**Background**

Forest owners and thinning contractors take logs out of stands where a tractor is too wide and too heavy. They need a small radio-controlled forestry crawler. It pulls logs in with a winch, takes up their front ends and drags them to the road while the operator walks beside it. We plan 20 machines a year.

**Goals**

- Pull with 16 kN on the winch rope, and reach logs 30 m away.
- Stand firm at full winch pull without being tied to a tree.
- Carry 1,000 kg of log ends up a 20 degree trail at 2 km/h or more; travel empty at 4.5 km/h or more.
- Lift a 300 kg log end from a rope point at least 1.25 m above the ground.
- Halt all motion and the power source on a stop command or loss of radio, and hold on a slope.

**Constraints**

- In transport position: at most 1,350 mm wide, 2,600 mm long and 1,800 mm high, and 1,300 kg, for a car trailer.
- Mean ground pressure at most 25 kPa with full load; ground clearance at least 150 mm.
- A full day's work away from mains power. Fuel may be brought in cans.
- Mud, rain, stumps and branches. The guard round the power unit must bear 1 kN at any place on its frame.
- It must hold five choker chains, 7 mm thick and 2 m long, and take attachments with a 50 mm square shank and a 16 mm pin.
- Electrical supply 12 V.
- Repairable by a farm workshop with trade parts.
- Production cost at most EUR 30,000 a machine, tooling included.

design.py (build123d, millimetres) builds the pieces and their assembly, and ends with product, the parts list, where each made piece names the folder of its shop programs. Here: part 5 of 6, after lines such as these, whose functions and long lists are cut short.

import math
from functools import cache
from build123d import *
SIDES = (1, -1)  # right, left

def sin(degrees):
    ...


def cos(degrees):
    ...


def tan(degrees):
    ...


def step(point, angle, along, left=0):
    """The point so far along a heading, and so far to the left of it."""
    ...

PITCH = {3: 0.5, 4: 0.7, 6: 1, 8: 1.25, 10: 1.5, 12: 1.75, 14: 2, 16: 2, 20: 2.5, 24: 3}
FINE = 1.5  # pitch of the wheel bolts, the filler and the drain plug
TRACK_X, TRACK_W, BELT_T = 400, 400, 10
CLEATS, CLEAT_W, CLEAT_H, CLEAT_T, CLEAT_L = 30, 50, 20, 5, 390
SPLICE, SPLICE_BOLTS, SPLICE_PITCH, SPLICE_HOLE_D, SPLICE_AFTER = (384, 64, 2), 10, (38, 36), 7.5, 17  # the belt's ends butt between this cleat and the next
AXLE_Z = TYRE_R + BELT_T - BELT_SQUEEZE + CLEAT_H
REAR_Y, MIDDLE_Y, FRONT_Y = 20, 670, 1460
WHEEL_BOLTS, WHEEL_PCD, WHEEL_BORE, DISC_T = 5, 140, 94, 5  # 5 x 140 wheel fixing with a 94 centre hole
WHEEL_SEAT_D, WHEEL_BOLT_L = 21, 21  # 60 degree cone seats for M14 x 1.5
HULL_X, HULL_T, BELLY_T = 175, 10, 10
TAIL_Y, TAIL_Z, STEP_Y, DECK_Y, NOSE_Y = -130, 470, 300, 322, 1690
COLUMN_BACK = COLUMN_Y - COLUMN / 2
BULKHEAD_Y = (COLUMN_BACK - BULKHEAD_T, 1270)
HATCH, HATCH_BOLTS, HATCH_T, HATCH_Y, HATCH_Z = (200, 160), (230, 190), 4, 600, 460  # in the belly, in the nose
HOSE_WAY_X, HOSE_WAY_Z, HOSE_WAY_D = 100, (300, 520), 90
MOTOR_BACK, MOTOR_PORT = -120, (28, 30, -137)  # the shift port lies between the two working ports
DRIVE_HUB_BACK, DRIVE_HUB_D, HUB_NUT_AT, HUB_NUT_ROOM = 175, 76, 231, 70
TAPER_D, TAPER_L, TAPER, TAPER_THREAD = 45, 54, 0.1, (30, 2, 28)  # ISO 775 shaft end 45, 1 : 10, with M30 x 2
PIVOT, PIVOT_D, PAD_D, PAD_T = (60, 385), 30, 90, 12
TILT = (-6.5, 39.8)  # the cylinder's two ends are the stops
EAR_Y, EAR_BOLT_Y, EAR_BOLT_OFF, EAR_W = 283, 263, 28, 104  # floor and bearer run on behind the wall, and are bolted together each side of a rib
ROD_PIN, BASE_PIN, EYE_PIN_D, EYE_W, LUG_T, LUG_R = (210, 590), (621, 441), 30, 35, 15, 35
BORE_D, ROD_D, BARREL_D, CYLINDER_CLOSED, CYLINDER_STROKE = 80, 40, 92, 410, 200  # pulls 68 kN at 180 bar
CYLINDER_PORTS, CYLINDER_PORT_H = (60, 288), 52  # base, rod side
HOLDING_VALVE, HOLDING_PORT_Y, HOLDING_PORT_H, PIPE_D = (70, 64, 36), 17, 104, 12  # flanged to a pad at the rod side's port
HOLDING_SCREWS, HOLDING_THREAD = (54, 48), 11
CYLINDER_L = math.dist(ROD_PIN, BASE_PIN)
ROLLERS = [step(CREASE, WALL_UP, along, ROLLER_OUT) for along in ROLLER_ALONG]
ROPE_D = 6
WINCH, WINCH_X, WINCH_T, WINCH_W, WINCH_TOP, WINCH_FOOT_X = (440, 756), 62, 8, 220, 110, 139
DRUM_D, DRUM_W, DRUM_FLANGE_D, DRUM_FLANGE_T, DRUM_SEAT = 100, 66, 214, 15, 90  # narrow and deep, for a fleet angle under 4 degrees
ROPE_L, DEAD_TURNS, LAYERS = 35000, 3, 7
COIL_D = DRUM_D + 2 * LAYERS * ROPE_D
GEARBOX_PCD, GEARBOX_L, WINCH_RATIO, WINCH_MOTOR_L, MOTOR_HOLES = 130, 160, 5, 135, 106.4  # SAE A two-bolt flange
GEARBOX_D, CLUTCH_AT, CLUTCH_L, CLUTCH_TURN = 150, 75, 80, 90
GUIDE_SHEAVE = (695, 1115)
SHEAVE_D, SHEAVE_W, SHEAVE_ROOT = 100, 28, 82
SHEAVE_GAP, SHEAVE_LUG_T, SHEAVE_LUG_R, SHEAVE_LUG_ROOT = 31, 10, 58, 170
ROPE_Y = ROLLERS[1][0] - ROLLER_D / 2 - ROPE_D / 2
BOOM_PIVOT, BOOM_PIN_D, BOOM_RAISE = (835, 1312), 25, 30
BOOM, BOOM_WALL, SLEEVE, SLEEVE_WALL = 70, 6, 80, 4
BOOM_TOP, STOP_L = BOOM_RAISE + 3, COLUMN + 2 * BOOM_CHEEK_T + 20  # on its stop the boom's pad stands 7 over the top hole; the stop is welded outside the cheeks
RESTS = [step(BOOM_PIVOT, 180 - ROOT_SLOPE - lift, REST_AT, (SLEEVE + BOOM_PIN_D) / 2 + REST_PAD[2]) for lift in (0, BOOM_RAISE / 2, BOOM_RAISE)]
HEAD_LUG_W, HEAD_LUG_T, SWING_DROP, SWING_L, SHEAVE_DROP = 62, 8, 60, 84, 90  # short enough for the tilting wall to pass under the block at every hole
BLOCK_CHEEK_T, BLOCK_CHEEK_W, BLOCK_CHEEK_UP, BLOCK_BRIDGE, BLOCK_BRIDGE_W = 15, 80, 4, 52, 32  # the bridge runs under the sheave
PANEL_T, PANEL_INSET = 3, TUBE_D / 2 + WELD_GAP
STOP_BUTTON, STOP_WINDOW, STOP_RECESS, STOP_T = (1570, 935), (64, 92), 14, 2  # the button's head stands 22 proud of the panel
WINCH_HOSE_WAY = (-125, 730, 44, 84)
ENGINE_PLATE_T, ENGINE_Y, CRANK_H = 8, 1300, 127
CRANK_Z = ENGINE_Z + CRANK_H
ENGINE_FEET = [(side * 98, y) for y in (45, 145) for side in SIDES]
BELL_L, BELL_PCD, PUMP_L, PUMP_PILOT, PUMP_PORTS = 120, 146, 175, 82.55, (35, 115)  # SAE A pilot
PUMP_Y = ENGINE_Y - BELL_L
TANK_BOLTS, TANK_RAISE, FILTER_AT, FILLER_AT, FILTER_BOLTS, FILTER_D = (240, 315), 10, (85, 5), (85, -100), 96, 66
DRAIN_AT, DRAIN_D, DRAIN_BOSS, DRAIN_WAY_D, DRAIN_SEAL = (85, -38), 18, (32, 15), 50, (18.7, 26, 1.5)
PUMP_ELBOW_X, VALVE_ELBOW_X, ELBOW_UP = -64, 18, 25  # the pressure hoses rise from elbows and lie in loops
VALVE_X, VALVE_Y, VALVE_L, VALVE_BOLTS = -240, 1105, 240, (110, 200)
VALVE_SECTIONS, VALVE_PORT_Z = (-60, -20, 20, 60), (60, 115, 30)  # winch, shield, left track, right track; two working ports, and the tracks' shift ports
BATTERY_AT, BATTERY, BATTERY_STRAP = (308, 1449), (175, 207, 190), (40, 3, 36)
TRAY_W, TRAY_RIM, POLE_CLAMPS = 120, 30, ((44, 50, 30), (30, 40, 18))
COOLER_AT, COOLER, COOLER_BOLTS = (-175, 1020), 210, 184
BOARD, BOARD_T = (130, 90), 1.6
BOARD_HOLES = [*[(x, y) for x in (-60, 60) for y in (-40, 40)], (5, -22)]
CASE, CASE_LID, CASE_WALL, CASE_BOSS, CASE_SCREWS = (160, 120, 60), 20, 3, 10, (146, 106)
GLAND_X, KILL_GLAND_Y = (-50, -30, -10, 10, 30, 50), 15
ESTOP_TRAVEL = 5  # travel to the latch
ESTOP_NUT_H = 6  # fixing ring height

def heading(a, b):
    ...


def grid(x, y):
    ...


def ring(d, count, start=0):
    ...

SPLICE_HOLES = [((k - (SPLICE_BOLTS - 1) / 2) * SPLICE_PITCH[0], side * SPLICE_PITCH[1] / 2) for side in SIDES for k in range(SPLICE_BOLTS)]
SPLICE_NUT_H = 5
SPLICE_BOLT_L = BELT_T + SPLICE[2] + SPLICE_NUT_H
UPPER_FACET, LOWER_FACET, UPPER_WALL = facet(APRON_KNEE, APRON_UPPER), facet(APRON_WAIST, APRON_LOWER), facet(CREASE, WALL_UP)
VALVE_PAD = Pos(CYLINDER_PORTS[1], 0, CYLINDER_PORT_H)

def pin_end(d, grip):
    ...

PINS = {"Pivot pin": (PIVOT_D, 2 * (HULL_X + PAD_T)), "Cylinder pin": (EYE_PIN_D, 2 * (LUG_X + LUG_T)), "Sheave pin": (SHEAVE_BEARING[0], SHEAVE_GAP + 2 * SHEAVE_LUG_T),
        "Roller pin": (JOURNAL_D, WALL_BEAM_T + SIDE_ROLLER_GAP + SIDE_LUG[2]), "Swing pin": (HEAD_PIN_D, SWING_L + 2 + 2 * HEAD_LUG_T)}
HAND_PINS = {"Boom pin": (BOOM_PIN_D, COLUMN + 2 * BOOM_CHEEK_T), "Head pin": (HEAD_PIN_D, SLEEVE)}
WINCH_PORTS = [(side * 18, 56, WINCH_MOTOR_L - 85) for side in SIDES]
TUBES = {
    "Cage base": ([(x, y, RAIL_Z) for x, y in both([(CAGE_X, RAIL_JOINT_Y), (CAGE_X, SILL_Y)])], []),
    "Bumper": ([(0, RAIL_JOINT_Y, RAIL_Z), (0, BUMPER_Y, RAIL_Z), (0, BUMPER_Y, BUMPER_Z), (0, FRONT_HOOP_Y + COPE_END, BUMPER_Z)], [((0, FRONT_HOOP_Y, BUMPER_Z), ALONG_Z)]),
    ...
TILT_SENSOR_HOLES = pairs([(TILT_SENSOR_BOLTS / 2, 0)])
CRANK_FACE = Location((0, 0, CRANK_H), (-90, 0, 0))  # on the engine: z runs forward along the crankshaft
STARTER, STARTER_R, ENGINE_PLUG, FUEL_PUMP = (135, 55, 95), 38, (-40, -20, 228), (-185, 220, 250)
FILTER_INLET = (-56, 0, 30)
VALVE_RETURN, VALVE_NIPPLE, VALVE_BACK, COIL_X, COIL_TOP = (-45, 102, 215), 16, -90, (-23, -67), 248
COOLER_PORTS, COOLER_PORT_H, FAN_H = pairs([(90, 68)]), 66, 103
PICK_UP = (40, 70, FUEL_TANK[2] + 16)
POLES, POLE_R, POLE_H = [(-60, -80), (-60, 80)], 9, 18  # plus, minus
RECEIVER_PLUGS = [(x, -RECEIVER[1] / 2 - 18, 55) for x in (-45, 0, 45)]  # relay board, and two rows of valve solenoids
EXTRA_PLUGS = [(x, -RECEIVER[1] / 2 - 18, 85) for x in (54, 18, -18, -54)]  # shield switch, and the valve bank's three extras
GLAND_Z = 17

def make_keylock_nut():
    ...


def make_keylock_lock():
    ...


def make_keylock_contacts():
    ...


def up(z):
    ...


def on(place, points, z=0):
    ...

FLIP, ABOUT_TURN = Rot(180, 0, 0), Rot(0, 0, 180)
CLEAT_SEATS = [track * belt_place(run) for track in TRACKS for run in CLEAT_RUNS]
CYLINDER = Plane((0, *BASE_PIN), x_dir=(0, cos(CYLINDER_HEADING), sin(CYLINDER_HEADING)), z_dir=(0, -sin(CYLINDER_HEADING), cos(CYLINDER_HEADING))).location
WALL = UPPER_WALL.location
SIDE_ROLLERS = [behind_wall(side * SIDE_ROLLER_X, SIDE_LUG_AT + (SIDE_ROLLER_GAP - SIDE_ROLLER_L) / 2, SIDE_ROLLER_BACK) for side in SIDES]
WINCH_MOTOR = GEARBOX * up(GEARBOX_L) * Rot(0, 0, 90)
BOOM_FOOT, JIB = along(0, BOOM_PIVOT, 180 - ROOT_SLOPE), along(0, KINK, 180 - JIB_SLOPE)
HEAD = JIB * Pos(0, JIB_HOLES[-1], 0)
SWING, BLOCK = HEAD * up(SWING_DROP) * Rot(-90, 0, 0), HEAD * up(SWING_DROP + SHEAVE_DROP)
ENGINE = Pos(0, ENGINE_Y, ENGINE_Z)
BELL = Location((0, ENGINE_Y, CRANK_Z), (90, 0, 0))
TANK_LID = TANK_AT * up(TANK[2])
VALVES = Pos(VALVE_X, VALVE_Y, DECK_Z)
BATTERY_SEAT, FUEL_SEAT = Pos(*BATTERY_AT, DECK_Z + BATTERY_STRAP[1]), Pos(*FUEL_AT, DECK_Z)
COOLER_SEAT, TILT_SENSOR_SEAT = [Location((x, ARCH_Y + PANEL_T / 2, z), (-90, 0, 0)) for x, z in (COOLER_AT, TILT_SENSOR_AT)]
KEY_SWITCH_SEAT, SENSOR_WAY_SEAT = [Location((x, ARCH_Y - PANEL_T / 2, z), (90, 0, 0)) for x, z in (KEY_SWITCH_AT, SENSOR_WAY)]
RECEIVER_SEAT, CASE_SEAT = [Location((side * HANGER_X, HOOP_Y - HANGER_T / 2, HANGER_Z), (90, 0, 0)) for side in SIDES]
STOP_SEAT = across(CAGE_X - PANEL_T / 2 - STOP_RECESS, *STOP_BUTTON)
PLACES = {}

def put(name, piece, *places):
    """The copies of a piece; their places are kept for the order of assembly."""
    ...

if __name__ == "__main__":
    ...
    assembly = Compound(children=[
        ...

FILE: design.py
        *put("Key switch lock", make_keylock_lock(), KEY_SWITCH_SEAT),  # Key switch lock
        *put("Key switch nut", make_keylock_nut(), KEY_SWITCH_SEAT),  # Key switch nut
        *put("Key contacts", make_keylock_contacts(), KEY_SWITCH_SEAT),  # Key contacts
    ])

    # ==== product

    def copies(*names):
        return [f"{name}-{k + 1}" for name in names for k in range(len(PLACES[name]))]

    def nth(name, k, count=1):
        """The k-th set of count copies of a piece."""
        return copies(name)[k * count:(k + 1) * count]

    def place_of(copy):
        name, _, number = copy.rpartition("-")
        return PLACES[name][int(number) - 1]

    def xyz(vector):
        return [round(v, 4) + 0 for v in vector]

    def axis_of(place):
        return xyz(Plane(place).z_dir)

    def made(material, finish, *names):
        return {name: {"folder": name.lower().replace(" ", "_"), "material": material, "finish": finish} for name in names}

    def bought(what, material, finish, grams, *names, **more):
        return {name: {"bought": what, "material": material, "finish": finish, "grams": grams, **more} for name in names}

    def standard(what, *names):
        return {name: {"bought": what, "finish": "zinc steel"} for name in names}

    def tapped(d, deep, *mouths, male=False, pitch=None):
        """Threads that run from each mouth down its z."""
        return [{"male": male, "d": d, "pitch": pitch or PITCH[d], "from": xyz(m.position), "to": xyz((m * up(-deep)).position)} for m in mouths]

    def welds(copy, *others):
        return [[copy, other, "weld"] for other in others]

    def each(first, second, how):
        return [[a, b, how] for a, b in zip(copies(first), copies(second))]

    def bring(what, way, travel):
        return {"put": [what] if isinstance(what, str) else what, "from": list(way), "travel": travel}

    def axial(what, travel, sign=1):
        """Steps that bring copies along their own z; those that come the same way go together."""
        ways = {}
        for copy in what:
            ways.setdefault(tuple(sign * v for v in axis_of(place_of(copy))), []).append(copy)
        return [bring(group, way, travel) for way, group in ways.items()]

    def led(what, *path):
        return {"put": [what] if isinstance(what, str) else what, "path": [list(move) for move in path]}

    def group(name, first, *steps):
        return {"group": name, "steps": [{"put": [first] if isinstance(first, str) else first}, *steps]}

    def pinned(pin_name, k, washer, nut):
        return [*axial(nth(pin_name, k), pin_end(*PINS[pin_name]) + 5), *axial([washer], 40), *axial([nut], 40)]

    def clipped(pin_name, clip):
        return [*axial(copies(pin_name), sum(HAND_PINS[pin_name]) + 15), bring(clip, xyz(-Plane(place_of(clip)).x_dir), 70)]

    UP, DOWN, RIGHT, LEFT, AHEAD, BEHIND = (0, 0, 1), (0, 0, -1), (1, 0, 0), (-1, 0, 0), (0, 1, 0), (0, -1, 0)
    OUT = (RIGHT, LEFT)
    S235, S355, C45 = "mild steel S235", "structural steel S355", "steel C45"
    BLUE, YELLOW, BLACK = "#1558b0 paint", "#f5c400 paint", "#17181a paint"
    WHEELS = [f"{side} {axle} wheel" for axle in ("rear", "middle", "drive") for side in ("right", "left")]
    SLIDERS = ("Lower slider", "Second slider", "Third slider", "Upper slider")
    UPRIGHTS = ("right roller", "left roller")
    CHOKERS = copies("Left choker", "Right choker", "Inner choker", "Long choker")

    MOTOR = "orbital hydraulic wheel motor, two-speed, sprung to 630 cm3 and shifted to 315 by a G1/4 pilot port, 180 bar, taper shaft 45, spring-applied brake and counterbalance valve"
    GEARS = "planetary winch gearbox 5:1, 1000 Nm, with spring-applied disc brake and free-spool lever"
    WINCH_DRIVE = "orbital hydraulic motor 80 cm3, 180 bar, SAE A flange, with counterbalance valve and brake release port"
    V_TWIN = "petrol engine, V-twin motor 570 cm3, 13.2 kW at 3600 rpm, with magneto ignition and kill terminal, carburettor fuel solenoid, electric start, 12 V throttle actuator and choke solenoid, 16 A charging coil, oil pressure switch and silencer"
    GEAR_PUMP = "tandem gear pump 2 x 5.5 cm3, 180 bar, SAE A flange, with suction elbow"
    RAM = "hydraulic cylinder 80/40 x 200, eye ends for 30 mm pins, 180 bar, with a double load-holding valve 8:1 on its ports"
    VALVE_BANK = ("proportional valve bank, 180 bar relief and gauge, 4 sections, 12 V 1.5 A solenoids; 40 bar relief on the shield's lowering port; on the winch section a 60 bar relief "
                  "that a solenoid shuts off, and a 50 bar pressure switch; one solenoid shift valve with pilot supply for both track motors")
    INNER_TAPER = "taper roller bearing 32010, 50 x 80 x 20"
    WHEEL = "industrial wheel 5.00-8, 10 PR, 1100 kg, with cross-lug tread, on a steel rim 5 x 140 with a 94 centre hole and cone seats"
    FASTENER = "bolted plate fastener for a conveyor belt 400 x 10, 40 kN/m"
    SHEAVE_RACE = "sealed full-complement roller bearing for rope sheaves SL04 5004-PP, 20 x 42 x 30, 49 kN static"
    NECK = "remote petrol filler neck 38 mm, 45 degrees, with mounting ear and vented cap"
    MOUNT = "rubber buffer mount 50 x 30 M10, two studs 28 mm"
    ENCLOSURE = "polycarbonate enclosure 160 x 120 x 80, IP65, with mounting ears and seven cable glands"
    MUSHROOM = "emergency stop button 22 mm, 40 mm head, twist release, 2 NC"
    KEY_SWITCH = "ignition key switch for a 22 mm hole, maintained, with one contact block 12 V 6 A"
    ROPE_END_SET = "end of a 6 mm winch rope: four keyhole sliders, pressed ferrule, thimble and latch hook, 2 t"
    CHOKER, CHAIN_BLUE = "choker chain 7 x 28, 2 m long, grade 100, with slip hook", "#2a3fa0 paint"
    UCF = "flanged bearing unit UCF208, shaft 40, bolts 102 apart"

    pieces = {
        **made(S355, BLUE, "Hull side", "Belly", "Bulkhead", "Axle rib", "Deck", "Fender bracket", "Column", "Column gusset", "Boom cheek", "Boom stop", "Cylinder lug", "Sheave lug", "Rope keeper", "Pivot pad", "Tension lug",
               "Motor tube", "Motor ring", "Axle plate", "Stub axle", "Rack", "Gearbox plate", "Bearing plate", "Tie bar", "Drum core", "Drum flange", "Boom sleeve", "Boom boss", "Head sleeve", "Head lug",
               "Sleeve collar", "Rest pad", "Swing barrel", "Block cheek", "Block jaw", "Engine plate", "Lever clip"),
        **made(S235, BLUE, "Fender rim", "Hatch cover", "Winch guard", "Tank shell", "Tank side", "Tank end", "Tank lid", "Tank outlet", "Tank cover", "Drain boss"),
        **made(S355, BLACK, "Apron", "Rib", "Bearer", "Pivot boss", "Torque tube", "Tilt lever", "Hitch cover", "Cover strap", "Floor", "Wall", "Cheek", "Roller block", "Boom root", "Jib",
               "Lip beam", "Hitch beam", "Hitch tube", "Wall beam", "Roller lug", "Fish plate", "Upper wall", "Apron gusset", "Knee beam", "Floor keel"),
        **made("wear steel 450 HB", BLACK, "Lip"),
        **made(S235, BLACK, "Cleat", "Chain box", "Screen", "Battery tray", "Battery strap"),
        **made(S235, "zinc steel", "Guide"),
        **made(S235, YELLOW, *TUBES, "Right panel", "Left panel", "Rear panel", "Front panel", "Panel tab", "Hood", "Cage foot", "Handle", "Basket", "Basket floor", "Screen post", "Hanger", "Stop bracket", "Log lever",
               "Lamp tab", "Neck bracket"),
        **made(C45, BLACK, "Free hub", "Drive hub", "Upper roller", "Lower roller", "Side roller", "Head pin"),
        **made(C45, BLUE, "Sheave pin", "Swing pin"),
        **made(C45, "zinc steel", "Pivot pin", "Cylinder pin", "Roller pin", "Sheave", "Hub washer"),
        **made("stainless spring steel 301", "stainless steel", "Pressure leaf"),
        **made("rubber", "black rubber", "Belt"),  # conveyor belting with fabric plies
        **made("rubber NBR", "black rubber", "Tank gasket"),
        **made("FR4", "green", "Relay board"),
        **standard("ISO4017 M6x16", "Cooler bolt", "Sensor bolt", "Tank bolt"),
        **standard("ISO4017 M8x12", "Guard bolt", "Panel bolt", "Leaf bolt"),
        **standard("ISO4017 M8x16", "Flag bolt", "Deck bolt", "Hatch bolt"),
        **standard("ISO4017 M8x20", "Cage bolt", "Clip bolt", "Filter bolt"),  # the bolts that go through the tank's lid are set with thread sealant
        **standard("ISO4017 M8x35", "Cleat bolt"),
        **standard("ISO4017 M10x25", "Gearbox bolt", "Engine bolt"),
        **standard("ISO4017 M10x30", "Tie bolt"),
        **standard("ISO4017 M12x35", "Hub bolt", "Winch bolt"),
        **standard("ISO4017 M12x40", "Ear bolt"),
        **standard("ISO4017 M12x50", "Axle bolt"),
        **standard("ISO4017 M12x100", "Tension screw"),
        **standard("ISO4017 M14x45", "Bearing bolt"),
        **standard("ISO4017 M16x100", "Root bolt"),
        **standard("ISO4026 M10x20", "Rope screw"),
        **standard("ISO4762 M3x8", "Board screw"),
        **standard("ISO4762 M4x12", "Switch screw"),
        **standard("ISO4762 M4x30", "Lid screw"),
        **standard("ISO4762 M6x10", "Hanger screw"),
        **standard("ISO4762 M6x45", "Holding screw"),
        **standard("ISO4762 M8x25", "Bell screw"),
        **standard("ISO4762 M10x30", "Pump screw"),
        **standard("ISO4762 M10x35", "Block screw"),
        **standard("ISO4762 M12x35", "Motor screw", "Winch motor screw"),
        **standard("ISO10642 M10x20", "Cover screw"),
        **standard("ISO10642 M10x35", "Floor screw"),
        **standard("ISO7380 M8x16", "Screen screw"),
        **standard("ISO4032 M8", "Clip nut"),
        **standard("ISO4032 M12", "Tension nut"),
        **standard("ISO7040 M8", "Cleat nut"),
        **standard("ISO7040 M10", "Floor nut", "Block nut", "Mount nut"),
        **standard("ISO7040 M12", "Axle nut", "Head nut", "Winch nut", "Ear nut"),
        **standard("ISO7040 M14", "Housing nut"),
        **standard("ISO7040 M16", "Sheave nut", "Roller nut", "Root nut"),
        **standard("ISO7040 M20", "Cylinder nut", "Pivot nut"),
        **standard("ISO7040 M24", "Bearing nut"),
        **standard("ISO7089 M12", "Axle washer", "Head washer"),
        **standard("ISO7089 M16", "Sheave washer", "Roller washer"),
        **standard("ISO7089 M20", "Cylinder washer", "Pivot washer"),
        **standard("ISO7089 M24", "Bearing washer"),
        **bought(INNER_TAPER, "bearing steel 100Cr6", "ground steel", 125, "Inner cup"),
        **bought(INNER_TAPER, "bearing steel 100Cr6", "ground steel", 245, "Inner cone"),
        **bought("taper roller bearing 30207, 35 x 72 x 18.25", "bearing steel 100Cr6", "ground steel", 110, "Outer cup"),
        **bought("taper roller bearing 30207, 35 x 72 x 18.25", "bearing steel 100Cr6", "ground steel", 215, "Outer cone"),
        **bought("rotary shaft seal 60 x 80 x 8, type A, nbr", "rubber", "black rubber", 39, "Hub seal"),
        **bought("pressed grease cap 72", "steel", "zinc steel", 110, "Hub cap"),
        **bought(MOTOR, "cast iron", "black paint", 27000, "Track motor"),
        **bought(MOTOR, "steel", "ground steel", 5000, "Track motor shaft", threads=tapped(TAPER_THREAD[0], TAPER_THREAD[2], up(DRIVE_HUB_BACK + TAPER_L) * FLIP, male=True, pitch=TAPER_THREAD[1])),
        **bought("flanged all-metal locknut M30 x 2, class 10", "steel", "zinc steel", 200, "Hub nut", threads=tapped(TAPER_THREAD[0], 20, FLIP, pitch=TAPER_THREAD[1])),
        **bought("wheel bolt M14 x 1.5 with a 60 degree cone, class 10.9", "steel", "zinc steel", 65, "Wheel bolt", threads=tapped(14, WHEEL_BOLT_L - DISC_T, up(-DISC_T), male=True, pitch=FINE)),
        **bought("parallel key DIN 6885 A 12 x 8 x 40", C45, "bright steel", 28, "Key"),
        **bought("parallel key DIN 6885 A 14 x 9 x 80", C45, "bright steel", 76, "Drum key"),
        **bought(WHEEL, "steel", BLACK, 3400, "Rim"),
        **bought(WHEEL, "rubber", "black rubber", 7000, "Tyre"),
        **bought(FASTENER, "steel", "zinc steel", 450, "Splice plate", threads=tapped(6, SPLICE_BOLT_L, *on(Pos(), SPLICE_HOLES), male=True)),
        **bought(FASTENER, "steel", "zinc steel", 420, "Splice cover", threads=tapped(6, SPLICE_NUT_H, *on(up(SPLICE[2] + SPLICE_NUT_H), SPLICE_HOLES))),
        **bought("wrapped composite bush 30 x 34 x 30", "steel with sintered bronze and PTFE lining", "tin-plated steel", 45, "Pivot bush"),
        **bought(SHEAVE_RACE, "bearing steel 100Cr6", "ground steel", 130, "Sheave outer ring"),
        **bought(SHEAVE_RACE, "bearing steel 100Cr6", "ground steel", 70, "Sheave inner ring"),
        **bought("flanged composite bush 20 x 23 x 21.5, with grease pockets", "steel with sintered bronze and POM lining", "tin-plated steel", 20, "Roller bush"),
        **bought("grease nipple M6, DIN 71412 A, straight", "zinc steel", "zinc steel", 3.1, "Grease nipple", threads=tapped(6, 5.5, Pos(), male=True)),
        **bought("load pin 25 x 110, 60 kN, IP67, with two 12 V switch outputs, set to 5 and 38 kN", "stainless steel", "stainless steel", 620, "Load pin"),
        **bought("hitch pin 25 x 110 with handle, quenched and tempered", "alloy steel 42CrMo4", "zinc steel", 780, "Boom pin"),
        **bought("R-clip 5 mm, for 20 to 26 mm pin, DIN11024, zinc-plated", "spring steel", "zinc steel", 35, "Boom clip"),
        **bought("R-clip 4 mm, for 16 to 20 mm pin, DIN11024, zinc-plated", "spring steel", "zinc steel", 18, "Head clip"),
        **bought(f"{CHOKER}, left", "alloy steel", CHAIN_BLUE, 2100, "Left choker"),
        **bought(f"{CHOKER}, right", "alloy steel", CHAIN_BLUE, 2100, "Right choker"),
        **bought(f"{CHOKER}, inner", "alloy steel", CHAIN_BLUE, 2100, "Inner choker"),
        **bought(f"{CHOKER}, outer", "alloy steel", CHAIN_BLUE, 2100, "Long choker"),
        **bought(ROPE_END_SET, "steel", "zinc steel", 70, "Rope eye"),
        **bought(ROPE_END_SET, "alloy steel", "#d0141e paint", 315, "Rope hook"),
        **bought(ROPE_END_SET, "steel", "zinc steel", 15, "Hook latch"),
        **bought(ROPE_END_SET, "alloy steel", "zinc steel", 280, *SLIDERS),
        **bought("forestry wire rope 6 mm x 35 m, swaged, 2160 N/mm2, breaking load 40 kN or more", "steel", "zinc steel", 6800, "Rope coil"),
        **bought(RAM, "steel", "black paint", 8000, "Cylinder barrel", threads=tapped(6, HOLDING_THREAD, *on(VALVE_PAD, grid(*HOLDING_SCREWS)))),
        **bought(RAM, "steel", "zinc steel", 1400, "Holding valve"),
        **bought(RAM, "steel, hard chromed", "chrome", 5100, "Cylinder rod"),
        **bought(GEARS, "cast iron", "black paint", 12500, "Gearbox", threads=tapped(10, 22, *[p * FLIP for p in on(Pos(), ring(GEARBOX_PCD, 6))]) + tapped(12, 24, *on(up(GEARBOX_L), ring(MOTOR_HOLES, 2, 90)))),
        **bought(GEARS, "steel", "ground steel", 3200, "Planet carrier"),
        **bought(GEARS, "steel", "ground steel", 350, "Sun shaft"),
        **bought(GEARS, "steel", "zinc steel", 180, "Clutch lever"),
        **bought(WINCH_DRIVE, "cast iron", "black paint", 5400, "Winch motor"),
        **bought(WINCH_DRIVE, "steel", "ground steel", 550, "Winch motor shaft"),
        **bought(UCF, "cast iron", "green paint", 1280, "Bearing housing"),
        **bought(UCF, "bearing steel 100Cr6 with rubber seals", "bright steel", 341, "Bearing outer ring"),
        **bought(UCF, "bearing steel 100Cr6", "bright steel", 279, "Bearing inner ring"),
        **bought("tube end plug for tube 70 x 70 x 6", "LDPE", "black plastic", 55, "Jib plug"),
        **bought("soft cap for round tube 25", "rubber EPDM", "#f5c400 plastic", 14, "Lever cap"),
        **bought("soft plug for round tube 25 x 2.5", "rubber EPDM", "black rubber", 4, "Lever plug"),
        **bought("eye screw M6 x 16", "steel", "zinc steel", 14, "Eye screw", threads=tapped(6, 16, Pos(), male=True)),
        **bought(MOUNT, "zinc steel", "zinc steel", 54.5, "Mount foot", "Mount head", threads=tapped(10, 28, Pos(), male=True)),
        **bought(MOUNT, "rubber, 55 shore a", "black", 55, "Mount rubber"),
        **bought(V_TWIN, "aluminium", "dark grey paint", 38800, "Engine",
                 threads=tapped(10, 22, *[p * FLIP for p in on(Pos(), ENGINE_FEET)]) + tapped(8, 20, *[p * FLIP for p in on(CRANK_FACE, ring(BELL_PCD, 4, 45))])),
        **bought(V_TWIN, "steel", "ground steel", 1200, "Crankshaft"),
        **bought("bell housing, engine to SAE A pump", "aluminium", "aluminium", 1400, "Bell housing", threads=tapped(10, 22, *on(up(BELL_L), ring(MOTOR_HOLES, 2, 90)))),
        **bought("jaw coupling size 28, bores 25.4 and 19.05 with keyways", "steel", "bright steel", 1300, "Coupling"),
        **bought(GEAR_PUMP, "aluminium", "aluminium", 5200, "Pump"),
        **bought(GEAR_PUMP, "steel", "ground steel", 900, "Pump shaft"),
        **bought("tank-top return filter 60 l/min, 10 micron", "aluminium", "aluminium", 900, "Return filter"),
        **bought("filler breather with dipstick, M24 x 1.5", "PA6", "black plastic", 60, "Filler", threads=tapped(24, 12, Pos(), male=True, pitch=FINE)),
        **bought("screw plug DIN908 M18x1.5, steel, hexagon socket 8", S235, "zinc steel", 32, "Drain plug", threads=tapped(DRAIN_D, 12, Pos(), male=True, pitch=FINE)),
        **bought("bonded seal M18, 18.7 x 26 x 1.5, nitrile, 400 bar", "steel", "zinc steel", 2.5, "Drain seal"),
        **bought(VALVE_BANK, "cast iron", "black paint", 19500, "Valve bank"),
        **bought("petrol tank 7 l with filler spigot 38 and pick-up", "HDPE", "black plastic", 1200, "Fuel tank"),
        **bought(NECK, "steel", BLUE, 260, "Filler neck"),
        **bought(NECK, "PA6", "#f5c400 plastic", 30, "Filler cap"),
        **bought("starter battery 12 V 40 Ah, 207 x 175 x 190", "PP", "black plastic", 11500, "Battery"),
        **bought("battery pole clamp, plus, with cover and fuses 150 A and 25 A", "brass", "red plastic", 190, "Plus clamp"),
        **bought("self-adhesive foam rubber strip 40 x 8, 180 long", "foam", "black rubber", 9, "Battery pad"),
        **bought("battery pole clamp, minus", "brass", "tin-plated brass", 80, "Minus clamp"),
        **bought("rubber grommet for a 90 mm hole, 10 mm panel", "rubber", "black rubber", 26, "Bulkhead grommet"),
        **bought("rubber grommet strip for a 10 mm panel, 550 long", "rubber", "black rubber", 52, "Deck grommet"),
        **bought("rubber grommet for a 20 mm hole, 3 mm panel", "rubber", "black rubber", 3, "Sensor grommet"),
        **bought("oil cooler 40 l/min with fan 12 V 60 W and temperature switch", "aluminium", "black paint", 3800, "Oil cooler",
                 threads=tapped(6, 16, *[p * FLIP for p in on(Pos(), grid(COOLER_BOLTS, COOLER_BOLTS))])),
        **bought("programmable radio receiver 12 V, IP65, with 9 proportional outputs, 4 switched outputs, 5 interlock inputs, two 4 to 20 mA inputs and stop contact", "PA6", "#f08a1c plastic", 1500, "Receiver"),
        **bought("flat inductive proximity switch 12 V, 50 x 25 x 10, range 8 mm, IP67", "aluminium", "black paint", 40, "Shield switch"),
        **bought("two-axis tilt sensor 12 V, IP67, for an upright face, with two 4 to 20 mA outputs", "aluminium", "black paint", 180, "Tilt sensor", threads=tapped(6, 16, *[p * FLIP for p in on(Pos(), TILT_SENSOR_HOLES)])),
        **bought(ENCLOSURE, "PC", "light grey plastic", 300, "Control case", threads=tapped(4, 14, *on(up(CASE[2]), grid(*CASE_SCREWS))) + tapped(3, CASE_BOSS - 2, *on(up(CASE_BOSS), BOARD_HOLES))),
        **bought(ENCLOSURE + ": lid", "PC", "light grey plastic", 110, "Case lid"),
        **bought(MUSHROOM, "pa6", "black plastic", 14, "Stop button body", threads=tapped(22, 12.5, up(-0.5), male=True, pitch=1.5)),
        **bought(MUSHROOM, "pa6", "red plastic", 14, "Stop button head"),
        **bought(MUSHROOM, "pa6", "grey plastic", 4, "Stop button nut", threads=tapped(22, ESTOP_NUT_H, up(-STOP_T), pitch=1.5)),
        **bought(MUSHROOM, "pa6", "grey plastic", 28, "Stop contacts"),
        **bought(KEY_SWITCH, "pa6", "black plastic", 12, "Key switch head", threads=tapped(22, 13, up(-PANEL_T), male=True, pitch=1.5)),
        **bought(KEY_SWITCH, "zinc alloy", "chrome", 24, "Key switch lock"),
        **bought(KEY_SWITCH, "pa6", "grey plastic", 2.5, "Key switch nut", threads=tapped(22, 4.9, up(-PANEL_T), pitch=1.5)),
        **bought(KEY_SWITCH, "pa6", "grey plastic", 20, "Key contacts"),
    }

    bodies = {
        "frame": ["Deck-1"],
        **{WHEELS[k]: [*[nth(name, k)[0] for name in ("Rim", "Tyre", "Free hub", "Inner cup", "Outer cup", "Hub seal", "Hub cap")], *nth("Wheel bolt", k, WHEEL_BOLTS)] for k in range(4)},
        **{WHEELS[4 + k]: [*nth("Rim", 4 + k), *nth("Tyre", 4 + k), *[nth(name, k)[0] for name in ("Drive hub", "Track motor shaft", "Key", "Hub nut")], *nth("Wheel bolt", 4 + k, WHEEL_BOLTS)] for k in range(2)},
        "shield": [*copies("Apron", "Lip", "Rib", "Bearer", "Pivot boss", "Pivot bush", "Torque tube", "Tilt lever", "Hitch cover", "Cover strap", "Cover screw", "Floor", "Floor screw", "Floor nut", "Ear bolt", "Ear nut",
                           "Floor keel", "Knee beam", "Apron gusset", "Lip beam", "Hitch beam", "Hitch tube", "Wall", "Upper wall", "Cheek", "Wall beam", "Rack", "Chain box", "Roller lug", "Roller block", "Block screw", "Block nut", "Roller pin", "Roller washer", "Roller nut"),
                   *nth("Roller bush", 0, 4), *nth("Grease nipple", 2, 2), *CHOKERS, "Cylinder pin-2", "Cylinder washer-2", "Cylinder nut-2"],
        "barrel": copies("Cylinder barrel", "Holding valve", "Holding screw"),
        "rod": ["Cylinder rod-1"],
        "upper roller": ["Upper roller-1", *nth("Grease nipple", 0, 2)],
        "lower roller": ["Lower roller-1", *nth("Grease nipple", 1, 2)],
        **{name: [*nth("Side roller", k), *nth("Roller bush", 2 + k, 2)] for k, name in enumerate(UPRIGHTS)},
        "hook": copies("Rope eye", "Rope hook", "Hook latch", *SLIDERS),  # the sliders run on the rope and the hook swings in its eye
        "drum": copies("Drum core", "Drum flange", "Rope coil", "Rope screw", "Planet carrier", "Bearing inner ring", "Drum key", "Hub washer", "Hub bolt"),
        "free spool": ["Clutch lever-1"],
        "winch rotor": copies("Sun shaft", "Winch motor shaft"),
        "guide sheave": ["Sheave-1", "Sheave outer ring-1"],
        "boom": copies("Boom sleeve", "Sleeve collar", "Rest pad", "Boom boss", "Boom root", "Root bolt", "Root nut", "Jib", "Fish plate", "Jib plug", "Head sleeve", "Head lug", "Head pin", "Head clip",
                       "Swing pin", "Head washer", "Head nut"),
        "rest pin": copies("Boom pin", "Boom clip"),
        "block": [*copies("Swing barrel", "Block cheek", "Block jaw"), "Sheave inner ring-2", "Sheave pin-2", "Sheave washer-2", "Sheave nut-2"],
        "boom sheave": ["Sheave-2", "Sheave outer ring-2"],
        "crank": copies("Crankshaft", "Coupling", "Pump shaft"),
        "stop button": ["Stop button head-1"],
        "key": ["Key switch lock-1"],
    }

    def hinge(name, base, at, axis=RIGHT, moves=None, **more):
        return {"name": name, "type": "hinge", "on": base, "moves": moves or name, "at": xyz(at), "axis": list(axis), **more}

    # The head sleeve stops the block: its underside meets the cheek's shoulder, and its corner the sheave's rim.
    SHOULDER, SHEAVE_TOP = (SHEAVE_GAP / 2 + BLOCK_CHEEK_T, BLOCK_CHEEK_UP), (SHEAVE_W / 2, SHEAVE_D / 2 - 1 - SHEAVE_DROP)
    CORNER, CORNER_R = (SLEEVE / 2 - 2 * SLEEVE_WALL, SWING_DROP - SLEEVE / 2 + 2 * SLEEVE_WALL), 2 * SLEEVE_WALL
    TO_SHEAVE, TO_CORNER = math.hypot(*SHEAVE_TOP), math.hypot(*CORNER)
    BLOCK_SWING = [heading((0, 0), SHOULDER) - math.degrees(math.asin((SWING_DROP - SLEEVE / 2) / math.hypot(*SHOULDER))),
                   heading((0, 0), CORNER) - heading((0, 0), SHEAVE_TOP) - math.degrees(math.acos((TO_SHEAVE ** 2 + TO_CORNER ** 2 - CORNER_R ** 2) / (2 * TO_SHEAVE * TO_CORNER)))]
    ROPE_R = COIL_D / 2 - ROPE_D / 2
    joints = [
        *[hinge(name, "frame", place.position, LEFT) for name, place in zip(WHEELS, PLACES["Rim"])],
        hinge("tilt", "frame", (0, *PIVOT), moves="shield", range=list(TILT)),
        hinge("cylinder swing", "frame", (0, *BASE_PIN), moves="barrel", range=[-5, 5]),
        {"name": "stroke", "type": "slide", "on": "barrel", "moves": "rod", "at": [0, *ROD_PIN], "axis": xyz(Plane(CYLINDER).x_dir),
         "range": [CYLINDER_CLOSED - CYLINDER_L, CYLINDER_CLOSED + CYLINDER_STROKE - CYLINDER_L]},
        hinge("upper roller", "shield", (0, *ROLLERS[0])),
        hinge("lower roller", "shield", (0, *ROLLERS[1])),
        *[hinge(name, "shield", place.position, axis_of(place)) for name, place in zip(UPRIGHTS, SIDE_ROLLERS)],
        hinge("winch", "frame", (0, *WINCH), moves="drum"),
        hinge("winch rotor", "frame", (0, *WINCH)),
        hinge("free spool", "frame", PLACES["Clutch lever"][0].position, UP, range=[-CLUTCH_TURN, 0], holds_by=["Clutch lever-1", "Gearbox-1"]),
        {"name": "rope", "type": "cord", "on": "shield", "moves": "hook", "at": [0, ROPE_Y, ROLLERS[1][1]], "axis": list(DOWN), "range": [0, round(ROPE_L - DEAD_TURNS * math.pi * (DRUM_D + ROPE_D))]},
        hinge("guide sheave", "frame", (0, *GUIDE_SHEAVE)),
        hinge("boom foot", "frame", (0, *BOOM_PIVOT), LEFT, moves="boom", range=[0, BOOM_TOP]),  # lifted by hand, and set down on Boom pin-1 in one of three holes
        hinge("rest pin", "frame", (0, *RESTS[0]), holds_by="hand"),  # it turns freely in its holes, and its handle hangs down
        hinge("block swing", "boom", SWING.position, axis_of(SWING), moves="block", range=[math.trunc(end) for end in BLOCK_SWING], holds_by="load"),
        hinge("boom sheave", "block", BLOCK.position),
        hinge("crank", "frame", BELL.position, AHEAD),
        {"name": "stop button", "type": "slide", "on": "frame", "moves": "stop button", "at": xyz(STOP_SEAT.position), "axis": list(LEFT), "range": [0, ESTOP_TRAVEL],
         "holds_by": ["Stop button head-1", "Stop button body-1"]},
        hinge("key", "frame", KEY_SWITCH_SEAT.position, BEHIND, range=[-90, 0], holds_by=["Key switch lock-1", "Key switch head-1"]),
    ]

    # MAG welds throughout; the panels are stitched to their tubes by the tabs between the notches.
    # Screws in tapped metal are set with thread locker, but for the cone-seated wheel bolts, the drain plug, the tension screws and the eye screw.
    joins = [
        *welds("Belly-1", *copies("Hull side", "Bulkhead", "Axle rib", "Column")),
        *[join for side in copies("Hull side") for join in welds(side, *copies("Bulkhead", "Axle rib", "Deck"))],
        *welds("Deck-1", *copies("Fender rim", "Fender bracket", "Column", "Column gusset")),
        *welds("Bulkhead-1", *copies("Column", "Cylinder lug")),
        *welds("Column-1", *copies("Column gusset", "Boom cheek", "Sheave lug")),
        *welds("Boom stop-1", *copies("Boom cheek")),
        *[join for keeper in copies("Rope keeper") for join in welds(keeper, *copies("Sheave lug"))],
        *each("Hull side", "Pivot pad", "weld"), *each("Hull side", "Tension lug", "weld"), *each("Hull side", "Motor tube", "weld"), *each("Motor tube", "Motor ring", "weld"),
        *[[f"Hull side-{k % 2 + 1}", bracket, "weld"] for k, bracket in enumerate(copies("Fender bracket"))],
        *each("Axle plate", "Stub axle", "weld"),
        *[join for name in ("Inner cup", "Outer cup", "Hub seal", "Hub cap") for join in each(name, "Free hub", "press")],
        *each("Inner cone", "Stub axle", "press"), *each("Outer cone", "Stub axle", "press"),  # a push fit, between the axle's shoulder and the nut that sets the play
        *each("Bulkhead grommet", "Bulkhead", "snap"), *each("Deck grommet", "Deck", "snap"), *[[clamp, "Battery-1", "clamp"] for clamp in copies("Plus clamp", "Minus clamp")],
        *welds("Apron-1", *copies("Lip", "Rib", "Lip beam", "Knee beam", "Apron gusset")), *[w for k in (1, 2) for w in welds(f"Knee beam-{k}", f"Rib-{k}", f"Apron gusset-{k}")],
        *welds("Lip beam-1", *copies("Rib")), *welds("Hitch beam-1", *copies("Rib", "Hitch tube")),
        *welds("Bearer-1", *copies("Rib", "Tilt lever")), *welds("Torque tube-1", *copies("Rib", "Tilt lever")),
        *each("Rib", "Pivot boss", "weld"), *each("Pivot bush", "Pivot boss", "press"), *welds("Hitch cover-1", "Cover strap-1"),
        *welds("Wall-1", *copies("Floor", "Upper wall", "Cheek", "Roller lug")), *welds("Upper wall-1", *copies("Cheek", "Wall beam", "Rack", "Chain box")),
        *welds("Floor-1", *copies("Cheek", "Floor keel")), *welds("Wall beam-1", *copies("Rack")),
        *each("Roller bush", "Roller block", "press"), *[[bush, f"Side roller-{k + 1}", "press"] for k in range(2) for bush in nth("Roller bush", 2 + k, 2)],
        *[[chain, f"{name}-{n}", "rests"] for chain, n in zip(CHOKERS, (2, 1, 1, 2, 1)) for name in ("Rack", "Chain box")],
        ["Rope coil-1", "Drum core-1", "linked"],
        *welds("Drum core-1", *copies("Drum flange")),
        *each("Sheave outer ring", "Sheave", "press"),
        *welds("Boom sleeve-1", *copies("Boom boss", "Sleeve collar", "Rest pad")), *welds("Boom root-1", *copies("Jib", "Fish plate")), *welds("Jib-1", *copies("Fish plate")), ["Jib plug-1", "Jib-1", "press"],
        *each("Boom clip", "Boom pin", "snap"), *each("Head clip", "Head pin", "snap"),
        *welds("Head sleeve-1", *copies("Head lug")), *welds("Block cheek-1", "Swing barrel-1", "Block jaw-1"),
        *welds("Cage base-1", *copies("Bumper", "Arch", "Side frame", "Right panel", "Left panel"), *nth("Cage foot", 0, 2)),
        *[[foot, bumper, "weld"] for foot, bumper in zip(nth("Cage foot", 1, 2), copies("Bumper"))],
        *welds("Front hoop-1", *copies("Bumper", "Side frame", "Right panel", "Left panel"), *nth("Panel tab", 0, 6)), *welds("Bumper bar-1", *copies("Bumper")),
        *welds("Middle hoop-1", *copies("Side frame", "Brace", "Hanger", "Neck bracket"), *nth("Panel tab", 3, 2)), *welds("Arch-1", *copies("Brace", "Rear panel", "Lamp tab")),
        *welds("Side frame-1", "Right panel-1"), *welds("Side frame-2", "Left panel-1"), ["Sensor grommet-1", "Rear panel-1", "snap"],
        *welds("Right panel-1", "Handle-1", "Stop bracket-1"), *welds("Rear panel-1", *copies("Basket", "Screen post")), *welds("Basket-1", "Basket floor-1"),
        ["Battery pad-1", "Battery strap-1", "glue"], ["Lever cap-1", "Log lever-1", "press"], ["Lever plug-1", "Log lever-1", "press"],
        *welds("Tank shell-1", *copies("Tank side", "Tank end", "Tank lid", "Tank outlet", "Drain boss")), *welds("Tank side-1", *copies("Tank end", "Tank lid")), *welds("Tank lid-1", *copies("Tank end")),
    ]

    def hull_side_steps(k):
        """The motor's ring is welded on its tube, and only then faced and bored; the tube's other seam lies too far off to draw it."""
        seat = group(f"motor seat {k + 1}", nth("Motor tube", k), *axial(nth("Motor ring", k), 30))
        return [group(f"hull side {k + 1}", nth("Hull side", k), *axial(nth("Pivot pad", k) + nth("Tension lug", k), 30), seat, bring(f"@motor seat {k + 1}", OUT[k], 30))]

    def free_wheel_steps(k):
        way, n = OUT[k % 2], k + 1
        return [group(f"axle {n}", f"Axle plate-{n}", bring(f"Stub axle-{n}", way, 30)), bring(f"@axle {n}", way, 30),
                *axial(nth("Axle bolt", k, 4), 55), *[led(nth(name, k, 4), (-25 * way[0], 0, 0), (0, 0, 100), (0, -1000, 0)) for name in ("Axle washer", "Axle nut")],
                group(f"hub {n}", f"Free hub-{n}", bring([f"Inner cup-{n}", f"Inner cone-{n}"], OUT[1 - k % 2], 40), bring(f"Hub seal-{n}", OUT[1 - k % 2], 20)), bring(f"@hub {n}", way, 130),
                bring([f"Outer cup-{n}", f"Outer cone-{n}"], way, 65), *[bring(f"{name}-{n}", way, 45) for name in ("Bearing washer", "Bearing nut", "Hub cap")]]

    def drive_steps(k):
        way, n = OUT[k], k + 1
        return [bring([f"Track motor-{n}", f"Track motor shaft-{n}"], way, 285), *axial(nth("Motor screw", k, 4), 40), bring(f"Key-{n}", (0, SIDES[k], 0), 15),
                bring(f"Drive hub-{n}", way, 90), bring(f"Hub nut-{n}", way, 40)]

    def cleat_steps(seats):
        parts = lambda name, count: [copy for seat in seats for copy in nth(name, seat, count)]
        return [*axial(parts("Cleat", 1), 15), *axial(parts("Guide", 1), 15), *axial(parts("Cleat bolt", 2), 40), *axial(parts("Cleat nut", 2), 90)]

    def track_steps(k):
        """The track is bolted up on a table; the wheels go in where the last guides are still missing, and roll to their places; then the splice is closed."""
        gate, seats = (MIDDLE_Y + FRONT_Y) / 2, range(k * CLEATS, (k + 1) * CLEATS)
        last = [seat for seat in seats if abs(CLEAT_SEATS[seat].position.Y - gate) < 195]
        wheels = [{"put": [f"Rim-{n + 1}", f"Tyre-{n + 1}"], "path": [[0, gate - PLACES["Rim"][n].position.Y, 0], [SIDES[k] * TRACK_W, 0, 0]]} for n in (k, k + 2, k + 4)]
        return [group(f"track {k + 1}", nth("Belt", k), *cleat_steps([seat for seat in seats if seat not in last]), *wheels, *cleat_steps(last),
                      *axial(nth("Splice plate", k), 25), *axial(nth("Splice cover", k), 25)), bring(f"@track {k + 1}", OUT[k], 450)]

    FROM_WALL, BACK, UP_WALL = axis_of(WALL), xyz(-UPPER_WALL.z_dir), xyz(UPPER_WALL.y_dir)
    ALONG_ROOT, ALONG_JIB = xyz(Plane(BOOM_FOOT).y_dir), xyz(Plane(JIB).y_dir)
    order = [
        {"put": ["Belly-1"]}, bring(copies("Bulkhead", "Axle rib"), UP, 30), bring("Column-1", AHEAD, 30), bring(copies("Cylinder lug"), BEHIND, 30),
        *hull_side_steps(0), bring("@hull side 1", RIGHT, 30), *hull_side_steps(1), bring("@hull side 2", LEFT, 30),
        bring("Deck-1", UP, 620), bring("Fender rim-1", (1, -0.3, 0), 30), bring("Fender rim-2", (-1, -0.3, 0), 30), bring(copies("Fender bracket"), DOWN, 30),
        bring("Column gusset-1", RIGHT, 30), bring("Column gusset-2", LEFT, 30), bring(copies("Sheave lug"), BEHIND, 30), bring(copies("Rope keeper"), BEHIND, 140),
        bring("Boom cheek-1", RIGHT, 30), bring("Boom cheek-2", LEFT, 30), bring("Boom stop-1", RIGHT, STOP_L + 10),
        led("Bulkhead grommet-1", (0, -40, 0), (HOSE_WAY_X, HATCH_Y + 35 - BULKHEAD_Y[0], 0), (0, 0, -200)),
        led("Bulkhead grommet-2", (0, 40, 0), (HOSE_WAY_X, 0, HATCH_Z - HOSE_WAY_Z[1]), (0, 450, 0)), bring("Deck grommet-1", UP, 30),
        *[step_ for k in range(4) for step_ in free_wheel_steps(k)],
        bring(copies("Tension nut"), UP, 30), *axial(copies("Tension screw"), 105),
        *drive_steps(0), *drive_steps(1),
        bring("Shield switch-1", RIGHT, 20), *axial(copies("Switch screw"), 20),
        group("cylinder", copies("Cylinder barrel", "Cylinder rod"), *axial(["Holding valve-1"], 20), *axial(copies("Holding screw"), 50)), bring("@cylinder", xyz(Plane(CYLINDER).x_dir), 500),
        led("Cylinder pin-1", (-112, 0, 0), (0, -900, 0)), *axial(["Cylinder washer-1"], 40), *axial(["Cylinder nut-1"], 40),
        *axial(copies("Hatch cover"), 20), *axial(copies("Hatch bolt"), 20),
        group("shield frame", "Torque tube-1", bring("Tilt lever-1", RIGHT, 130), bring("Tilt lever-2", LEFT, 130), bring("Rib-1", RIGHT, 30), bring("Rib-2", LEFT, 30), *axial(copies("Pivot boss"), 40),
              bring("Bearer-1", UP, 30), bring("Apron-1", (0, -1, 1), 60), bring(copies("Knee beam"), xyz(UPPER_FACET.z_dir), 30), bring("Apron gusset-1", RIGHT, 70), bring("Apron gusset-2", LEFT, 70),
              *axial(["Lip-1"], 30, -1), bring("Lip beam-1", xyz(LOWER_FACET.y_dir), 120),
              group("hitch", "Hitch beam-1", bring("Hitch tube-1", DOWN, 20)), bring("@hitch", DOWN, 350), *axial(copies("Pivot bush"), 40),
              group("hitch cover", "Hitch cover-1", *axial(["Cover strap-1"], 20)), led("@hitch cover", xyz((UPPER_FACET.z_dir + LOWER_FACET.z_dir) * 7), xyz(LOWER_FACET.z_dir * 48), xyz(LOWER_FACET.y_dir * 400)), *axial(copies("Cover screw"), 25)),
        group("winch", "Gearbox plate-1", bring(copies("Gearbox", "Planet carrier", "Sun shaft", "Clutch lever"), LEFT, 20), *axial(copies("Gearbox bolt"), 30),
              group("drum", "Drum core-1", bring("Drum flange-1", RIGHT, 100), bring("Drum flange-2", LEFT, 120), bring("Drum key-1", AHEAD, 15), *axial(["Rope screw-1"], 25)), bring("@drum", RIGHT, 100),
              bring(copies("Tie bar"), UP, 40), group("bearing plate", "Bearing plate-1", *axial(copies("Bearing bolt"), 50)), bring("@bearing plate", RIGHT, 80), *axial(copies("Tie bolt"), 35),
              bring(copies("Bearing housing", "Bearing outer ring", "Bearing inner ring"), RIGHT, 65), *axial(copies("Housing nut"), 30), bring("Hub washer-1", RIGHT, 15), bring("Hub bolt-1", RIGHT, 40),
              bring(["Winch motor-1", "Winch motor shaft-1"], LEFT, 60), *axial(copies("Winch motor screw"), 40)),
        bring("Pressure leaf-1", UP, 30), *axial(copies("Leaf bolt"), 20),
        bring("@winch", UP, 250), *axial(copies("Winch bolt"), 40), led(copies("Winch nut"), (0, 0, -25), (0, -800, 0)),
        bring("@shield frame", (0, -1, 0.5), 500), *pinned("Pivot pin", 0, "Pivot washer-1", "Pivot nut-1"),
        *[led(f"Cylinder {name}-2", (x, 0, 0), (0, -140, 0), (0, 0, 400)) for name, x in (("pin", -96), ("washer", 40), ("nut", 40))],
        group("guide sheave", "Sheave-1", bring(["Sheave outer ring-1", "Sheave inner ring-1"], RIGHT, 35)), bring("@guide sheave", BEHIND, 130), *pinned("Sheave pin", 0, "Sheave washer-1", "Sheave nut-1"),
        group("bunk", "Floor-1", bring(copies("Floor keel"), DOWN, 30), bring("Wall-1", UP, 30), bring("Upper wall-1", UP_WALL, 30), bring("Cheek-1", RIGHT, 30), bring("Cheek-2", LEFT, 30), bring(copies("Wall beam", "Roller lug", "Chain box"), BACK, 30), bring(copies("Rack"), UP_WALL, 40),
              *[step_ for k, name in enumerate(("Upper roller", "Lower roller")) for step_ in (
                  *[group(f"block {n}", f"Roller block-{n}", *axial([f"Roller bush-{n}"], 30)) for n in (2 * k + 1, 2 * k + 2)],
                  group(name, f"{name}-1", bring(f"@block {2 * k + 1}", RIGHT, 35), bring(f"@block {2 * k + 2}", LEFT, 35)), bring(f"@{name}", FROM_WALL, 60))],
              *axial(copies("Block screw"), 40), *axial(copies("Block nut"), 20),
              *[step_ for k, name in enumerate(UPRIGHTS) for step_ in (
                  group(name, nth("Side roller", k), *axial(nth("Roller bush", 2 + k, 2), 30)), bring(f"@{name}", BACK, 90), *pinned("Roller pin", k, f"Roller washer-{k + 1}", f"Roller nut-{k + 1}"))],
              *axial(copies("Grease nipple"), 15)),
        bring("@bunk", UP, 60), *axial(copies("Floor screw"), 40), led("Floor nut-5", (0, 0, -25), (60, 0, 0), (0, 0, -450)),
        *[led([nut for nut in copies("Floor nut") if side * place_of(nut).position.X > 0], (0, 0, -45), (side * 500, 0, 0)) for side in SIDES],
        *axial(copies("Ear bolt"), 45), *[led(copies("Ear nut")[k::2], (0, 0, -25), (0, (EAR_Y + DECK_Y) / 2 - EAR_BOLT_Y, 0), (0, 0, 100), (side * 600, 0, 0)) for k, side in enumerate(SIDES)],
        *track_steps(0), *track_steps(1), *axial(copies("Wheel bolt"), 25),
        group("oil tank", "Tank shell-1", bring("Tank outlet-1", LEFT, 70), bring("Tank side-1", RIGHT, 30), bring("Tank end-1", AHEAD, 30), bring("Tank end-2", BEHIND, 30), bring("Tank lid-1", UP, 30), bring("Drain boss-1", DOWN, 20),
              bring("Return filter-1", UP, 160), *axial(copies("Filter bolt"), 20), bring("Filler-1", UP, 20), bring("Tank gasket-1", UP, 20), bring("Tank cover-1", UP, 20), *axial(copies("Tank bolt"), 20),
              bring("Drain seal-1", DOWN, 20), bring("Drain plug-1", DOWN, 20)),
        bring("@oil tank", UP, 320), bring(["Valve bank-1", "Fuel tank-1", "Battery tray-1"], UP, 60), bring("Battery-1", UP, 60), group("battery strap", "Battery strap-1", bring("Battery pad-1", DOWN, 210)), bring("@battery strap", UP, 230),
        bring(copies("Plus clamp", "Minus clamp"), UP, 25), *axial(copies("Deck bolt"), 20),
        *[bring([f"Mount foot-{n}", f"Mount rubber-{n}", f"Mount head-{n}"], UP, 35) for n in range(1, 5)],

        group("power pack", ["Engine-1", "Crankshaft-1"], bring("Engine plate-1", DOWN, 20), *axial(copies("Engine bolt"), 30), bring("Coupling-1", BEHIND, 55), bring("Bell housing-1", BEHIND, 115),
              *axial(copies("Bell screw"), 30), bring(["Pump-1", "Pump shaft-1"], BEHIND, 55), *axial(copies("Pump screw"), 35)),
        bring("@power pack", UP, 330), *axial(copies("Mount nut"), 25),
        group("cage", "Cage base-1", bring("Bumper-1", AHEAD, 30), bring("Bumper bar-1", LEFT, 30), bring("Bumper-2", LEFT, 30), bring(copies("Cage foot"), DOWN, 20),
              bring("Front hoop-1", UP, 260), bring("Side frame-1", (0, -1, 1), 30), bring("Side frame-2", (0, -1, 1), 30),
              bring("Arch-1", UP, 30), bring(copies("Brace"), AHEAD, 30), bring("Middle hoop-1", AHEAD, 30),
              bring("Right panel-1", RIGHT, 30), bring("Left panel-1", LEFT, 30), bring("Rear panel-1", BEHIND, 30), bring(nth("Panel tab", 0, 4), BEHIND, 30), bring([*nth("Panel tab", 1, 4), "Lamp tab-1"], UP, 40),
              bring(copies("Hanger"), DOWN, 20), bring("Neck bracket-1", RIGHT, 20), bring("Handle-1", RIGHT, 20), bring("Stop bracket-1", LEFT, 20), bring(["Basket-1", *copies("Screen post")], BEHIND, 20), bring("Basket floor-1", DOWN, 20),
              bring(copies("Oil cooler", "Tilt sensor", "Sensor grommet"), AHEAD, 20), *axial(copies("Cooler bolt", "Sensor bolt"), 20), bring("Screen-1", BEHIND, 20), *axial(copies("Screen screw"), 20),
              led(copies("Clip bolt"), (60, 0, 0), (0, 0, -400)), bring(copies("Clip nut"), LEFT, 25), bring(copies("Lever clip"), LEFT, 20), *axial(["Log lever-1"], 680, -1), *axial(["Lever cap-1"], 50, -1), *axial(["Lever plug-1"], 20), *axial(copies("Eye screw"), 20),
              bring(copies("Stop button body", "Stop button head"), RIGHT, 70), bring(copies("Key switch head", "Key switch lock"), BEHIND, 30),
              *[bring(copy, way, 20) for copy, way in (("Stop button nut-1", LEFT), ("Stop contacts-1", LEFT), ("Key switch nut-1", AHEAD), ("Key contacts-1", AHEAD))],
              group("control box", "Control case-1", *axial(["Relay board-1"], 60), *axial(copies("Board screw"), 60), *axial(["Case lid-1"], 20), *axial(copies("Lid screw"), 35)),
              bring("@control box", BEHIND, 20), bring("Receiver-1", BEHIND, 20), bring(copies("Filler neck", "Filler cap"), BEHIND, 20), led(copies("Hanger screw"), (0, -115, 0), (0, 0, 400))),
        led("@cage", (0, 0, 565), (0, 1200, 0)), *[led(nth("Cage bolt", k), (0, 0, 30), (side * 600, 0, 0)) for k, side in enumerate(SIDES)], bring(nth("Cage bolt", 1, 2), UP, 700),
        led("Front panel-1", (0, 40, 0), (0, 0, 650)), bring("Hood-1", UP, 280), *axial(copies("Panel bolt"), 15),
        group("boom", "Boom sleeve-1", bring("Boom boss-1", RIGHT, 95), bring("Sleeve collar-1", ALONG_ROOT, 20), *axial(["Rest pad-1"], 20),
              group("jib", "Boom root-1", bring("Jib-1", ALONG_JIB, 30), bring("Fish plate-1", RIGHT, 20), bring("Fish plate-2", LEFT, 20)), bring("@jib", ALONG_ROOT, 200),
              *axial(["Root bolt-1"], 105), *axial(["Root nut-1"], 30)),
        *clipped("Boom pin", "Boom clip-1"), bring("@boom", UP, 150), *axial(["Load pin-1"], 125), *axial(["Flag bolt-1"], 25),
        group("head", "Head sleeve-1", bring(copies("Head lug"), axis_of(HEAD), 20),
              group("block", "Swing barrel-1", bring("Block cheek-1", LEFT, 20), bring("Block jaw-1", RIGHT, 20), group("boom sheave", "Sheave-2", bring(["Sheave outer ring-2", "Sheave inner ring-2"], RIGHT, 35)),
                    bring("@boom sheave", ALONG_JIB, 130), *pinned("Sheave pin", 1, "Sheave washer-2", "Sheave nut-2")),
              bring("@block", axis_of(HEAD), 70), *pinned("Swing pin", 0, "Head washer-1", "Head nut-1")),
        bring("@head", ALONG_JIB, 170), *clipped("Head pin", "Head clip-1"), bring("Jib plug-1", ALONG_JIB, 30),
        {"put": ["Rope coil-1"], "in_place": "wound"},  # Rope screw-1 is tightened on its end first
        bring("Winch guard-1", UP, 290), *axial(copies("Guard bolt"), 20),
        bring(copies("Rope eye", "Rope hook", "Hook latch", *SLIDERS), BEHIND, 500), {"put": CHOKERS, "in_place": "poured"},  # the chains are run into their boxes link by link
    ]

    def cable(d, finish, *stations):
        """Stations: (body, point, direction)."""
        return {"d": d, "finish": finish, "through": [[body, xyz(point), xyz(Vector(way).normalized())] for body, point, way in stations]}

    def round_about(body, centre, radius, *angles):
        """Stations of the rope where it runs anticlockwise round a drum or sheave, seen from the right."""
        return [(body, (0, *step(centre, angle, radius + ROPE_D / 2)), (0, -sin(angle), cos(angle))) for angle in angles]

    def laid(d, finish, *corners, end="frame"):
        """A hose or cable that runs straight from corner to corner, with bends of a little over three diameters' radius."""
        corners = [Vector(corner) for corner in corners]
        ways = [(b - a).normalized() for a, b in zip(corners, corners[1:])]
        stations = [("frame", corners[0], ways[0])]
        for corner, before, after in zip(corners[1:], ways, ways[1:]):
            back = max(3.2 * d * tan(before.get_angle(after) / 2), d)
            stations += [("frame", corner - before * back, before), ("frame", corner + after * back, after)]
        return cable(d, finish, *stations, (end, corners[-1], ways[-1]))

    def spot(place, point):
        return tuple((place * Pos(point)).position)

    def valve_port(section, k):
        return spot(VALVES, (VALVE_NIPPLE, VALVE_SECTIONS[section], VALVE_PORT_Z[k]))

    def from_valve(section, k, level):
        """From a port of the valve bank down through the deck."""
        (_, y, z), x = valve_port(section, k), DROP_X[k]
        return [valve_port(section, k), (x, y, z), (x, y, level)]

    def track_hose(side, k):
        level, (x, y, z) = HOSE_WAY_Z[1] + 20 * side, (side * (HULL_X + MOTOR_PORT[2]), FRONT_Y + SIDES[k] * MOTOR_PORT[0], AXLE_Z + MOTOR_PORT[1])
        return laid(HOSE_D, HOSE, *from_valve(2 + (side > 0), k, level), (DROP_X[k], BULKHEAD_Y[1] + 75 - 25 * k, level), (x, y, level), (x, y, z))

    def shift_hose(side):
        level, (x, y, z) = HOSE_WAY_Z[1] + 5.5 * side, (side * (HULL_X + MOTOR_PORT[2]), FRONT_Y, AXLE_Z + MOTOR_PORT[1])
        return laid(PILOT_HOSE_D, HOSE, *from_valve(2 + (side > 0), 2, level), (DROP_X[2], BULKHEAD_Y[1] + 40, level), (x - 64, y - 80, level), (x, y, level), (x, y, z))

    def cylinder_hose(k):
        level, port = HOSE_WAY_Z[0] - 18 * SIDES[k], (CYLINDER_PORTS[1], -SIDES[k] * Plane(CYLINDER).y_dir.X * HOLDING_PORT_Y)
        return laid(HOSE_D, HOSE, *from_valve(1, k, level), (DROP_X[k], BULKHEAD_Y[0] - 140 + 70 * k, level), spot(CYLINDER, (*port, 270 - 38 * k)), spot(CYLINDER, (*port, HOLDING_PORT_H)), end="barrel")

    def winch_hose(k):
        (_, y, z), port = valve_port(0, k), sorted((spot(WINCH_MOTOR, port) for port in WINCH_PORTS), key=lambda p: p[2])[k]
        return laid(HOSE_D, HOSE, valve_port(0, k), (WINCH_HOSE_WAY[0], y, z), (WINCH_HOSE_WAY[0], COLUMN_BACK, z), (port[0], port[1] + 130, port[2]), port)

    def pressure_hose(at):
        """A loop, which takes up the engine's shaking on its mounts."""
        y, (start, end), foot = PUMP_Y - at, (PUMP_ELBOW_X, VALVE_X + VALVE_ELBOW_X), CRANK_Z + ELBOW_UP
        arc = [(step(((start + end) / 2, foot + HOSE_LEG), way, (start - end) / 2), way) for way in range(0, 181, 45)]
        return cable(HOSE_D, HOSE, ("frame", (start, y, foot), UP), *[("frame", (x, y, z), (-sin(way), 0, cos(way))) for (x, z), way in arc], ("frame", (end, y, foot), DOWN))

    def from_board(k, level, off=0):
        """From a terminal of the relay board down through its gland."""
        x, y, z = spot(CASE_SEAT, (GLAND_X[k] + off, -BOARD[1] / 2, GLAND_Z))
        return [(x, y, z), (x, y, level)]

    def battery_wire(k, finish):
        start, lane, (x, y, z) = from_board(0, LOOM_Z - 40, -2.1 * SIDES[k]), ENGINE_Y + 4 * SIDES[k], POLE_TOPS[k]
        return laid(4, finish, *start, (start[1][0], lane, LOOM_Z - 40), (x + 14 * k, lane, LOOM_Z - 40), (x, y, LOOM_Z - 40), (x, y, z))

    def coil_lead(row, section):
        (x, y, z), top = spot(RECEIVER_SEAT, RECEIVER_PLUGS[1 + row]), spot(VALVES, (COIL_X[1 - row], VALVE_SECTIONS[section], COIL_TOP))
        y, high, low = y + 5.2 * (section - 1.5), LOOM_Z - 38 - 8 * row, top[2] + 30 - 8 * row
        return laid(5, WIRE, (x, y, z), (x, y, high), (100, y, high), (40, y, low), (-60, top[1], low), (*top[:2], low), top)

    def extra_lead(k, *corners):
        """From its last corner it rises to a level of its own, and runs under the control box to the receiver."""
        (x, y, z), level, last = spot(RECEIVER_SEAT, EXTRA_PLUGS[k]), LOOM_Z - 29 + 6 * k, corners[-1]
        return laid(5, WIRE, *corners, (*last[:2], level), (last[0] + 150, y, level), (x, y, level), (x, y, z))

    HOSE, WIRE, RED_WIRE, HOSE_D, PILOT_HOSE_D, HOSE_LEG, RETURN_D, DROP_X, LOOM_Z = "black rubber", "black plastic", "red plastic", 15, 10, 30, 19, (-120, -85, -134), 1000
    LOOM_Y = from_board(0, 0)[0][1]
    POLE_TOPS = [spot(BATTERY_SEAT, (x, y + 14, BATTERY[2] + size[2])) for (x, y), size in zip(POLES, POLE_CLAMPS)]
    POLE_SIDES = [spot(BATTERY_SEAT, (x - size[0] / 2, y, BATTERY[2] + POLE_H / 2)) for (x, y), size in zip(POLES, POLE_CLAMPS)]
    RETURN, INLET = spot(VALVES, VALVE_RETURN), spot(TANK_LID * Pos(FILTER_AT), FILTER_INLET)
    COOLED, HOT = [spot(COOLER_SEAT, (*port, COOLER_PORT_H)) for port in COOLER_PORTS]
    FUEL, CARBURETTOR, PLUG, FAN = spot(FUEL_SEAT, PICK_UP), spot(ENGINE, FUEL_PUMP), spot(ENGINE, ENGINE_PLUG), spot(COOLER_SEAT, (0, 20, FAN_H))
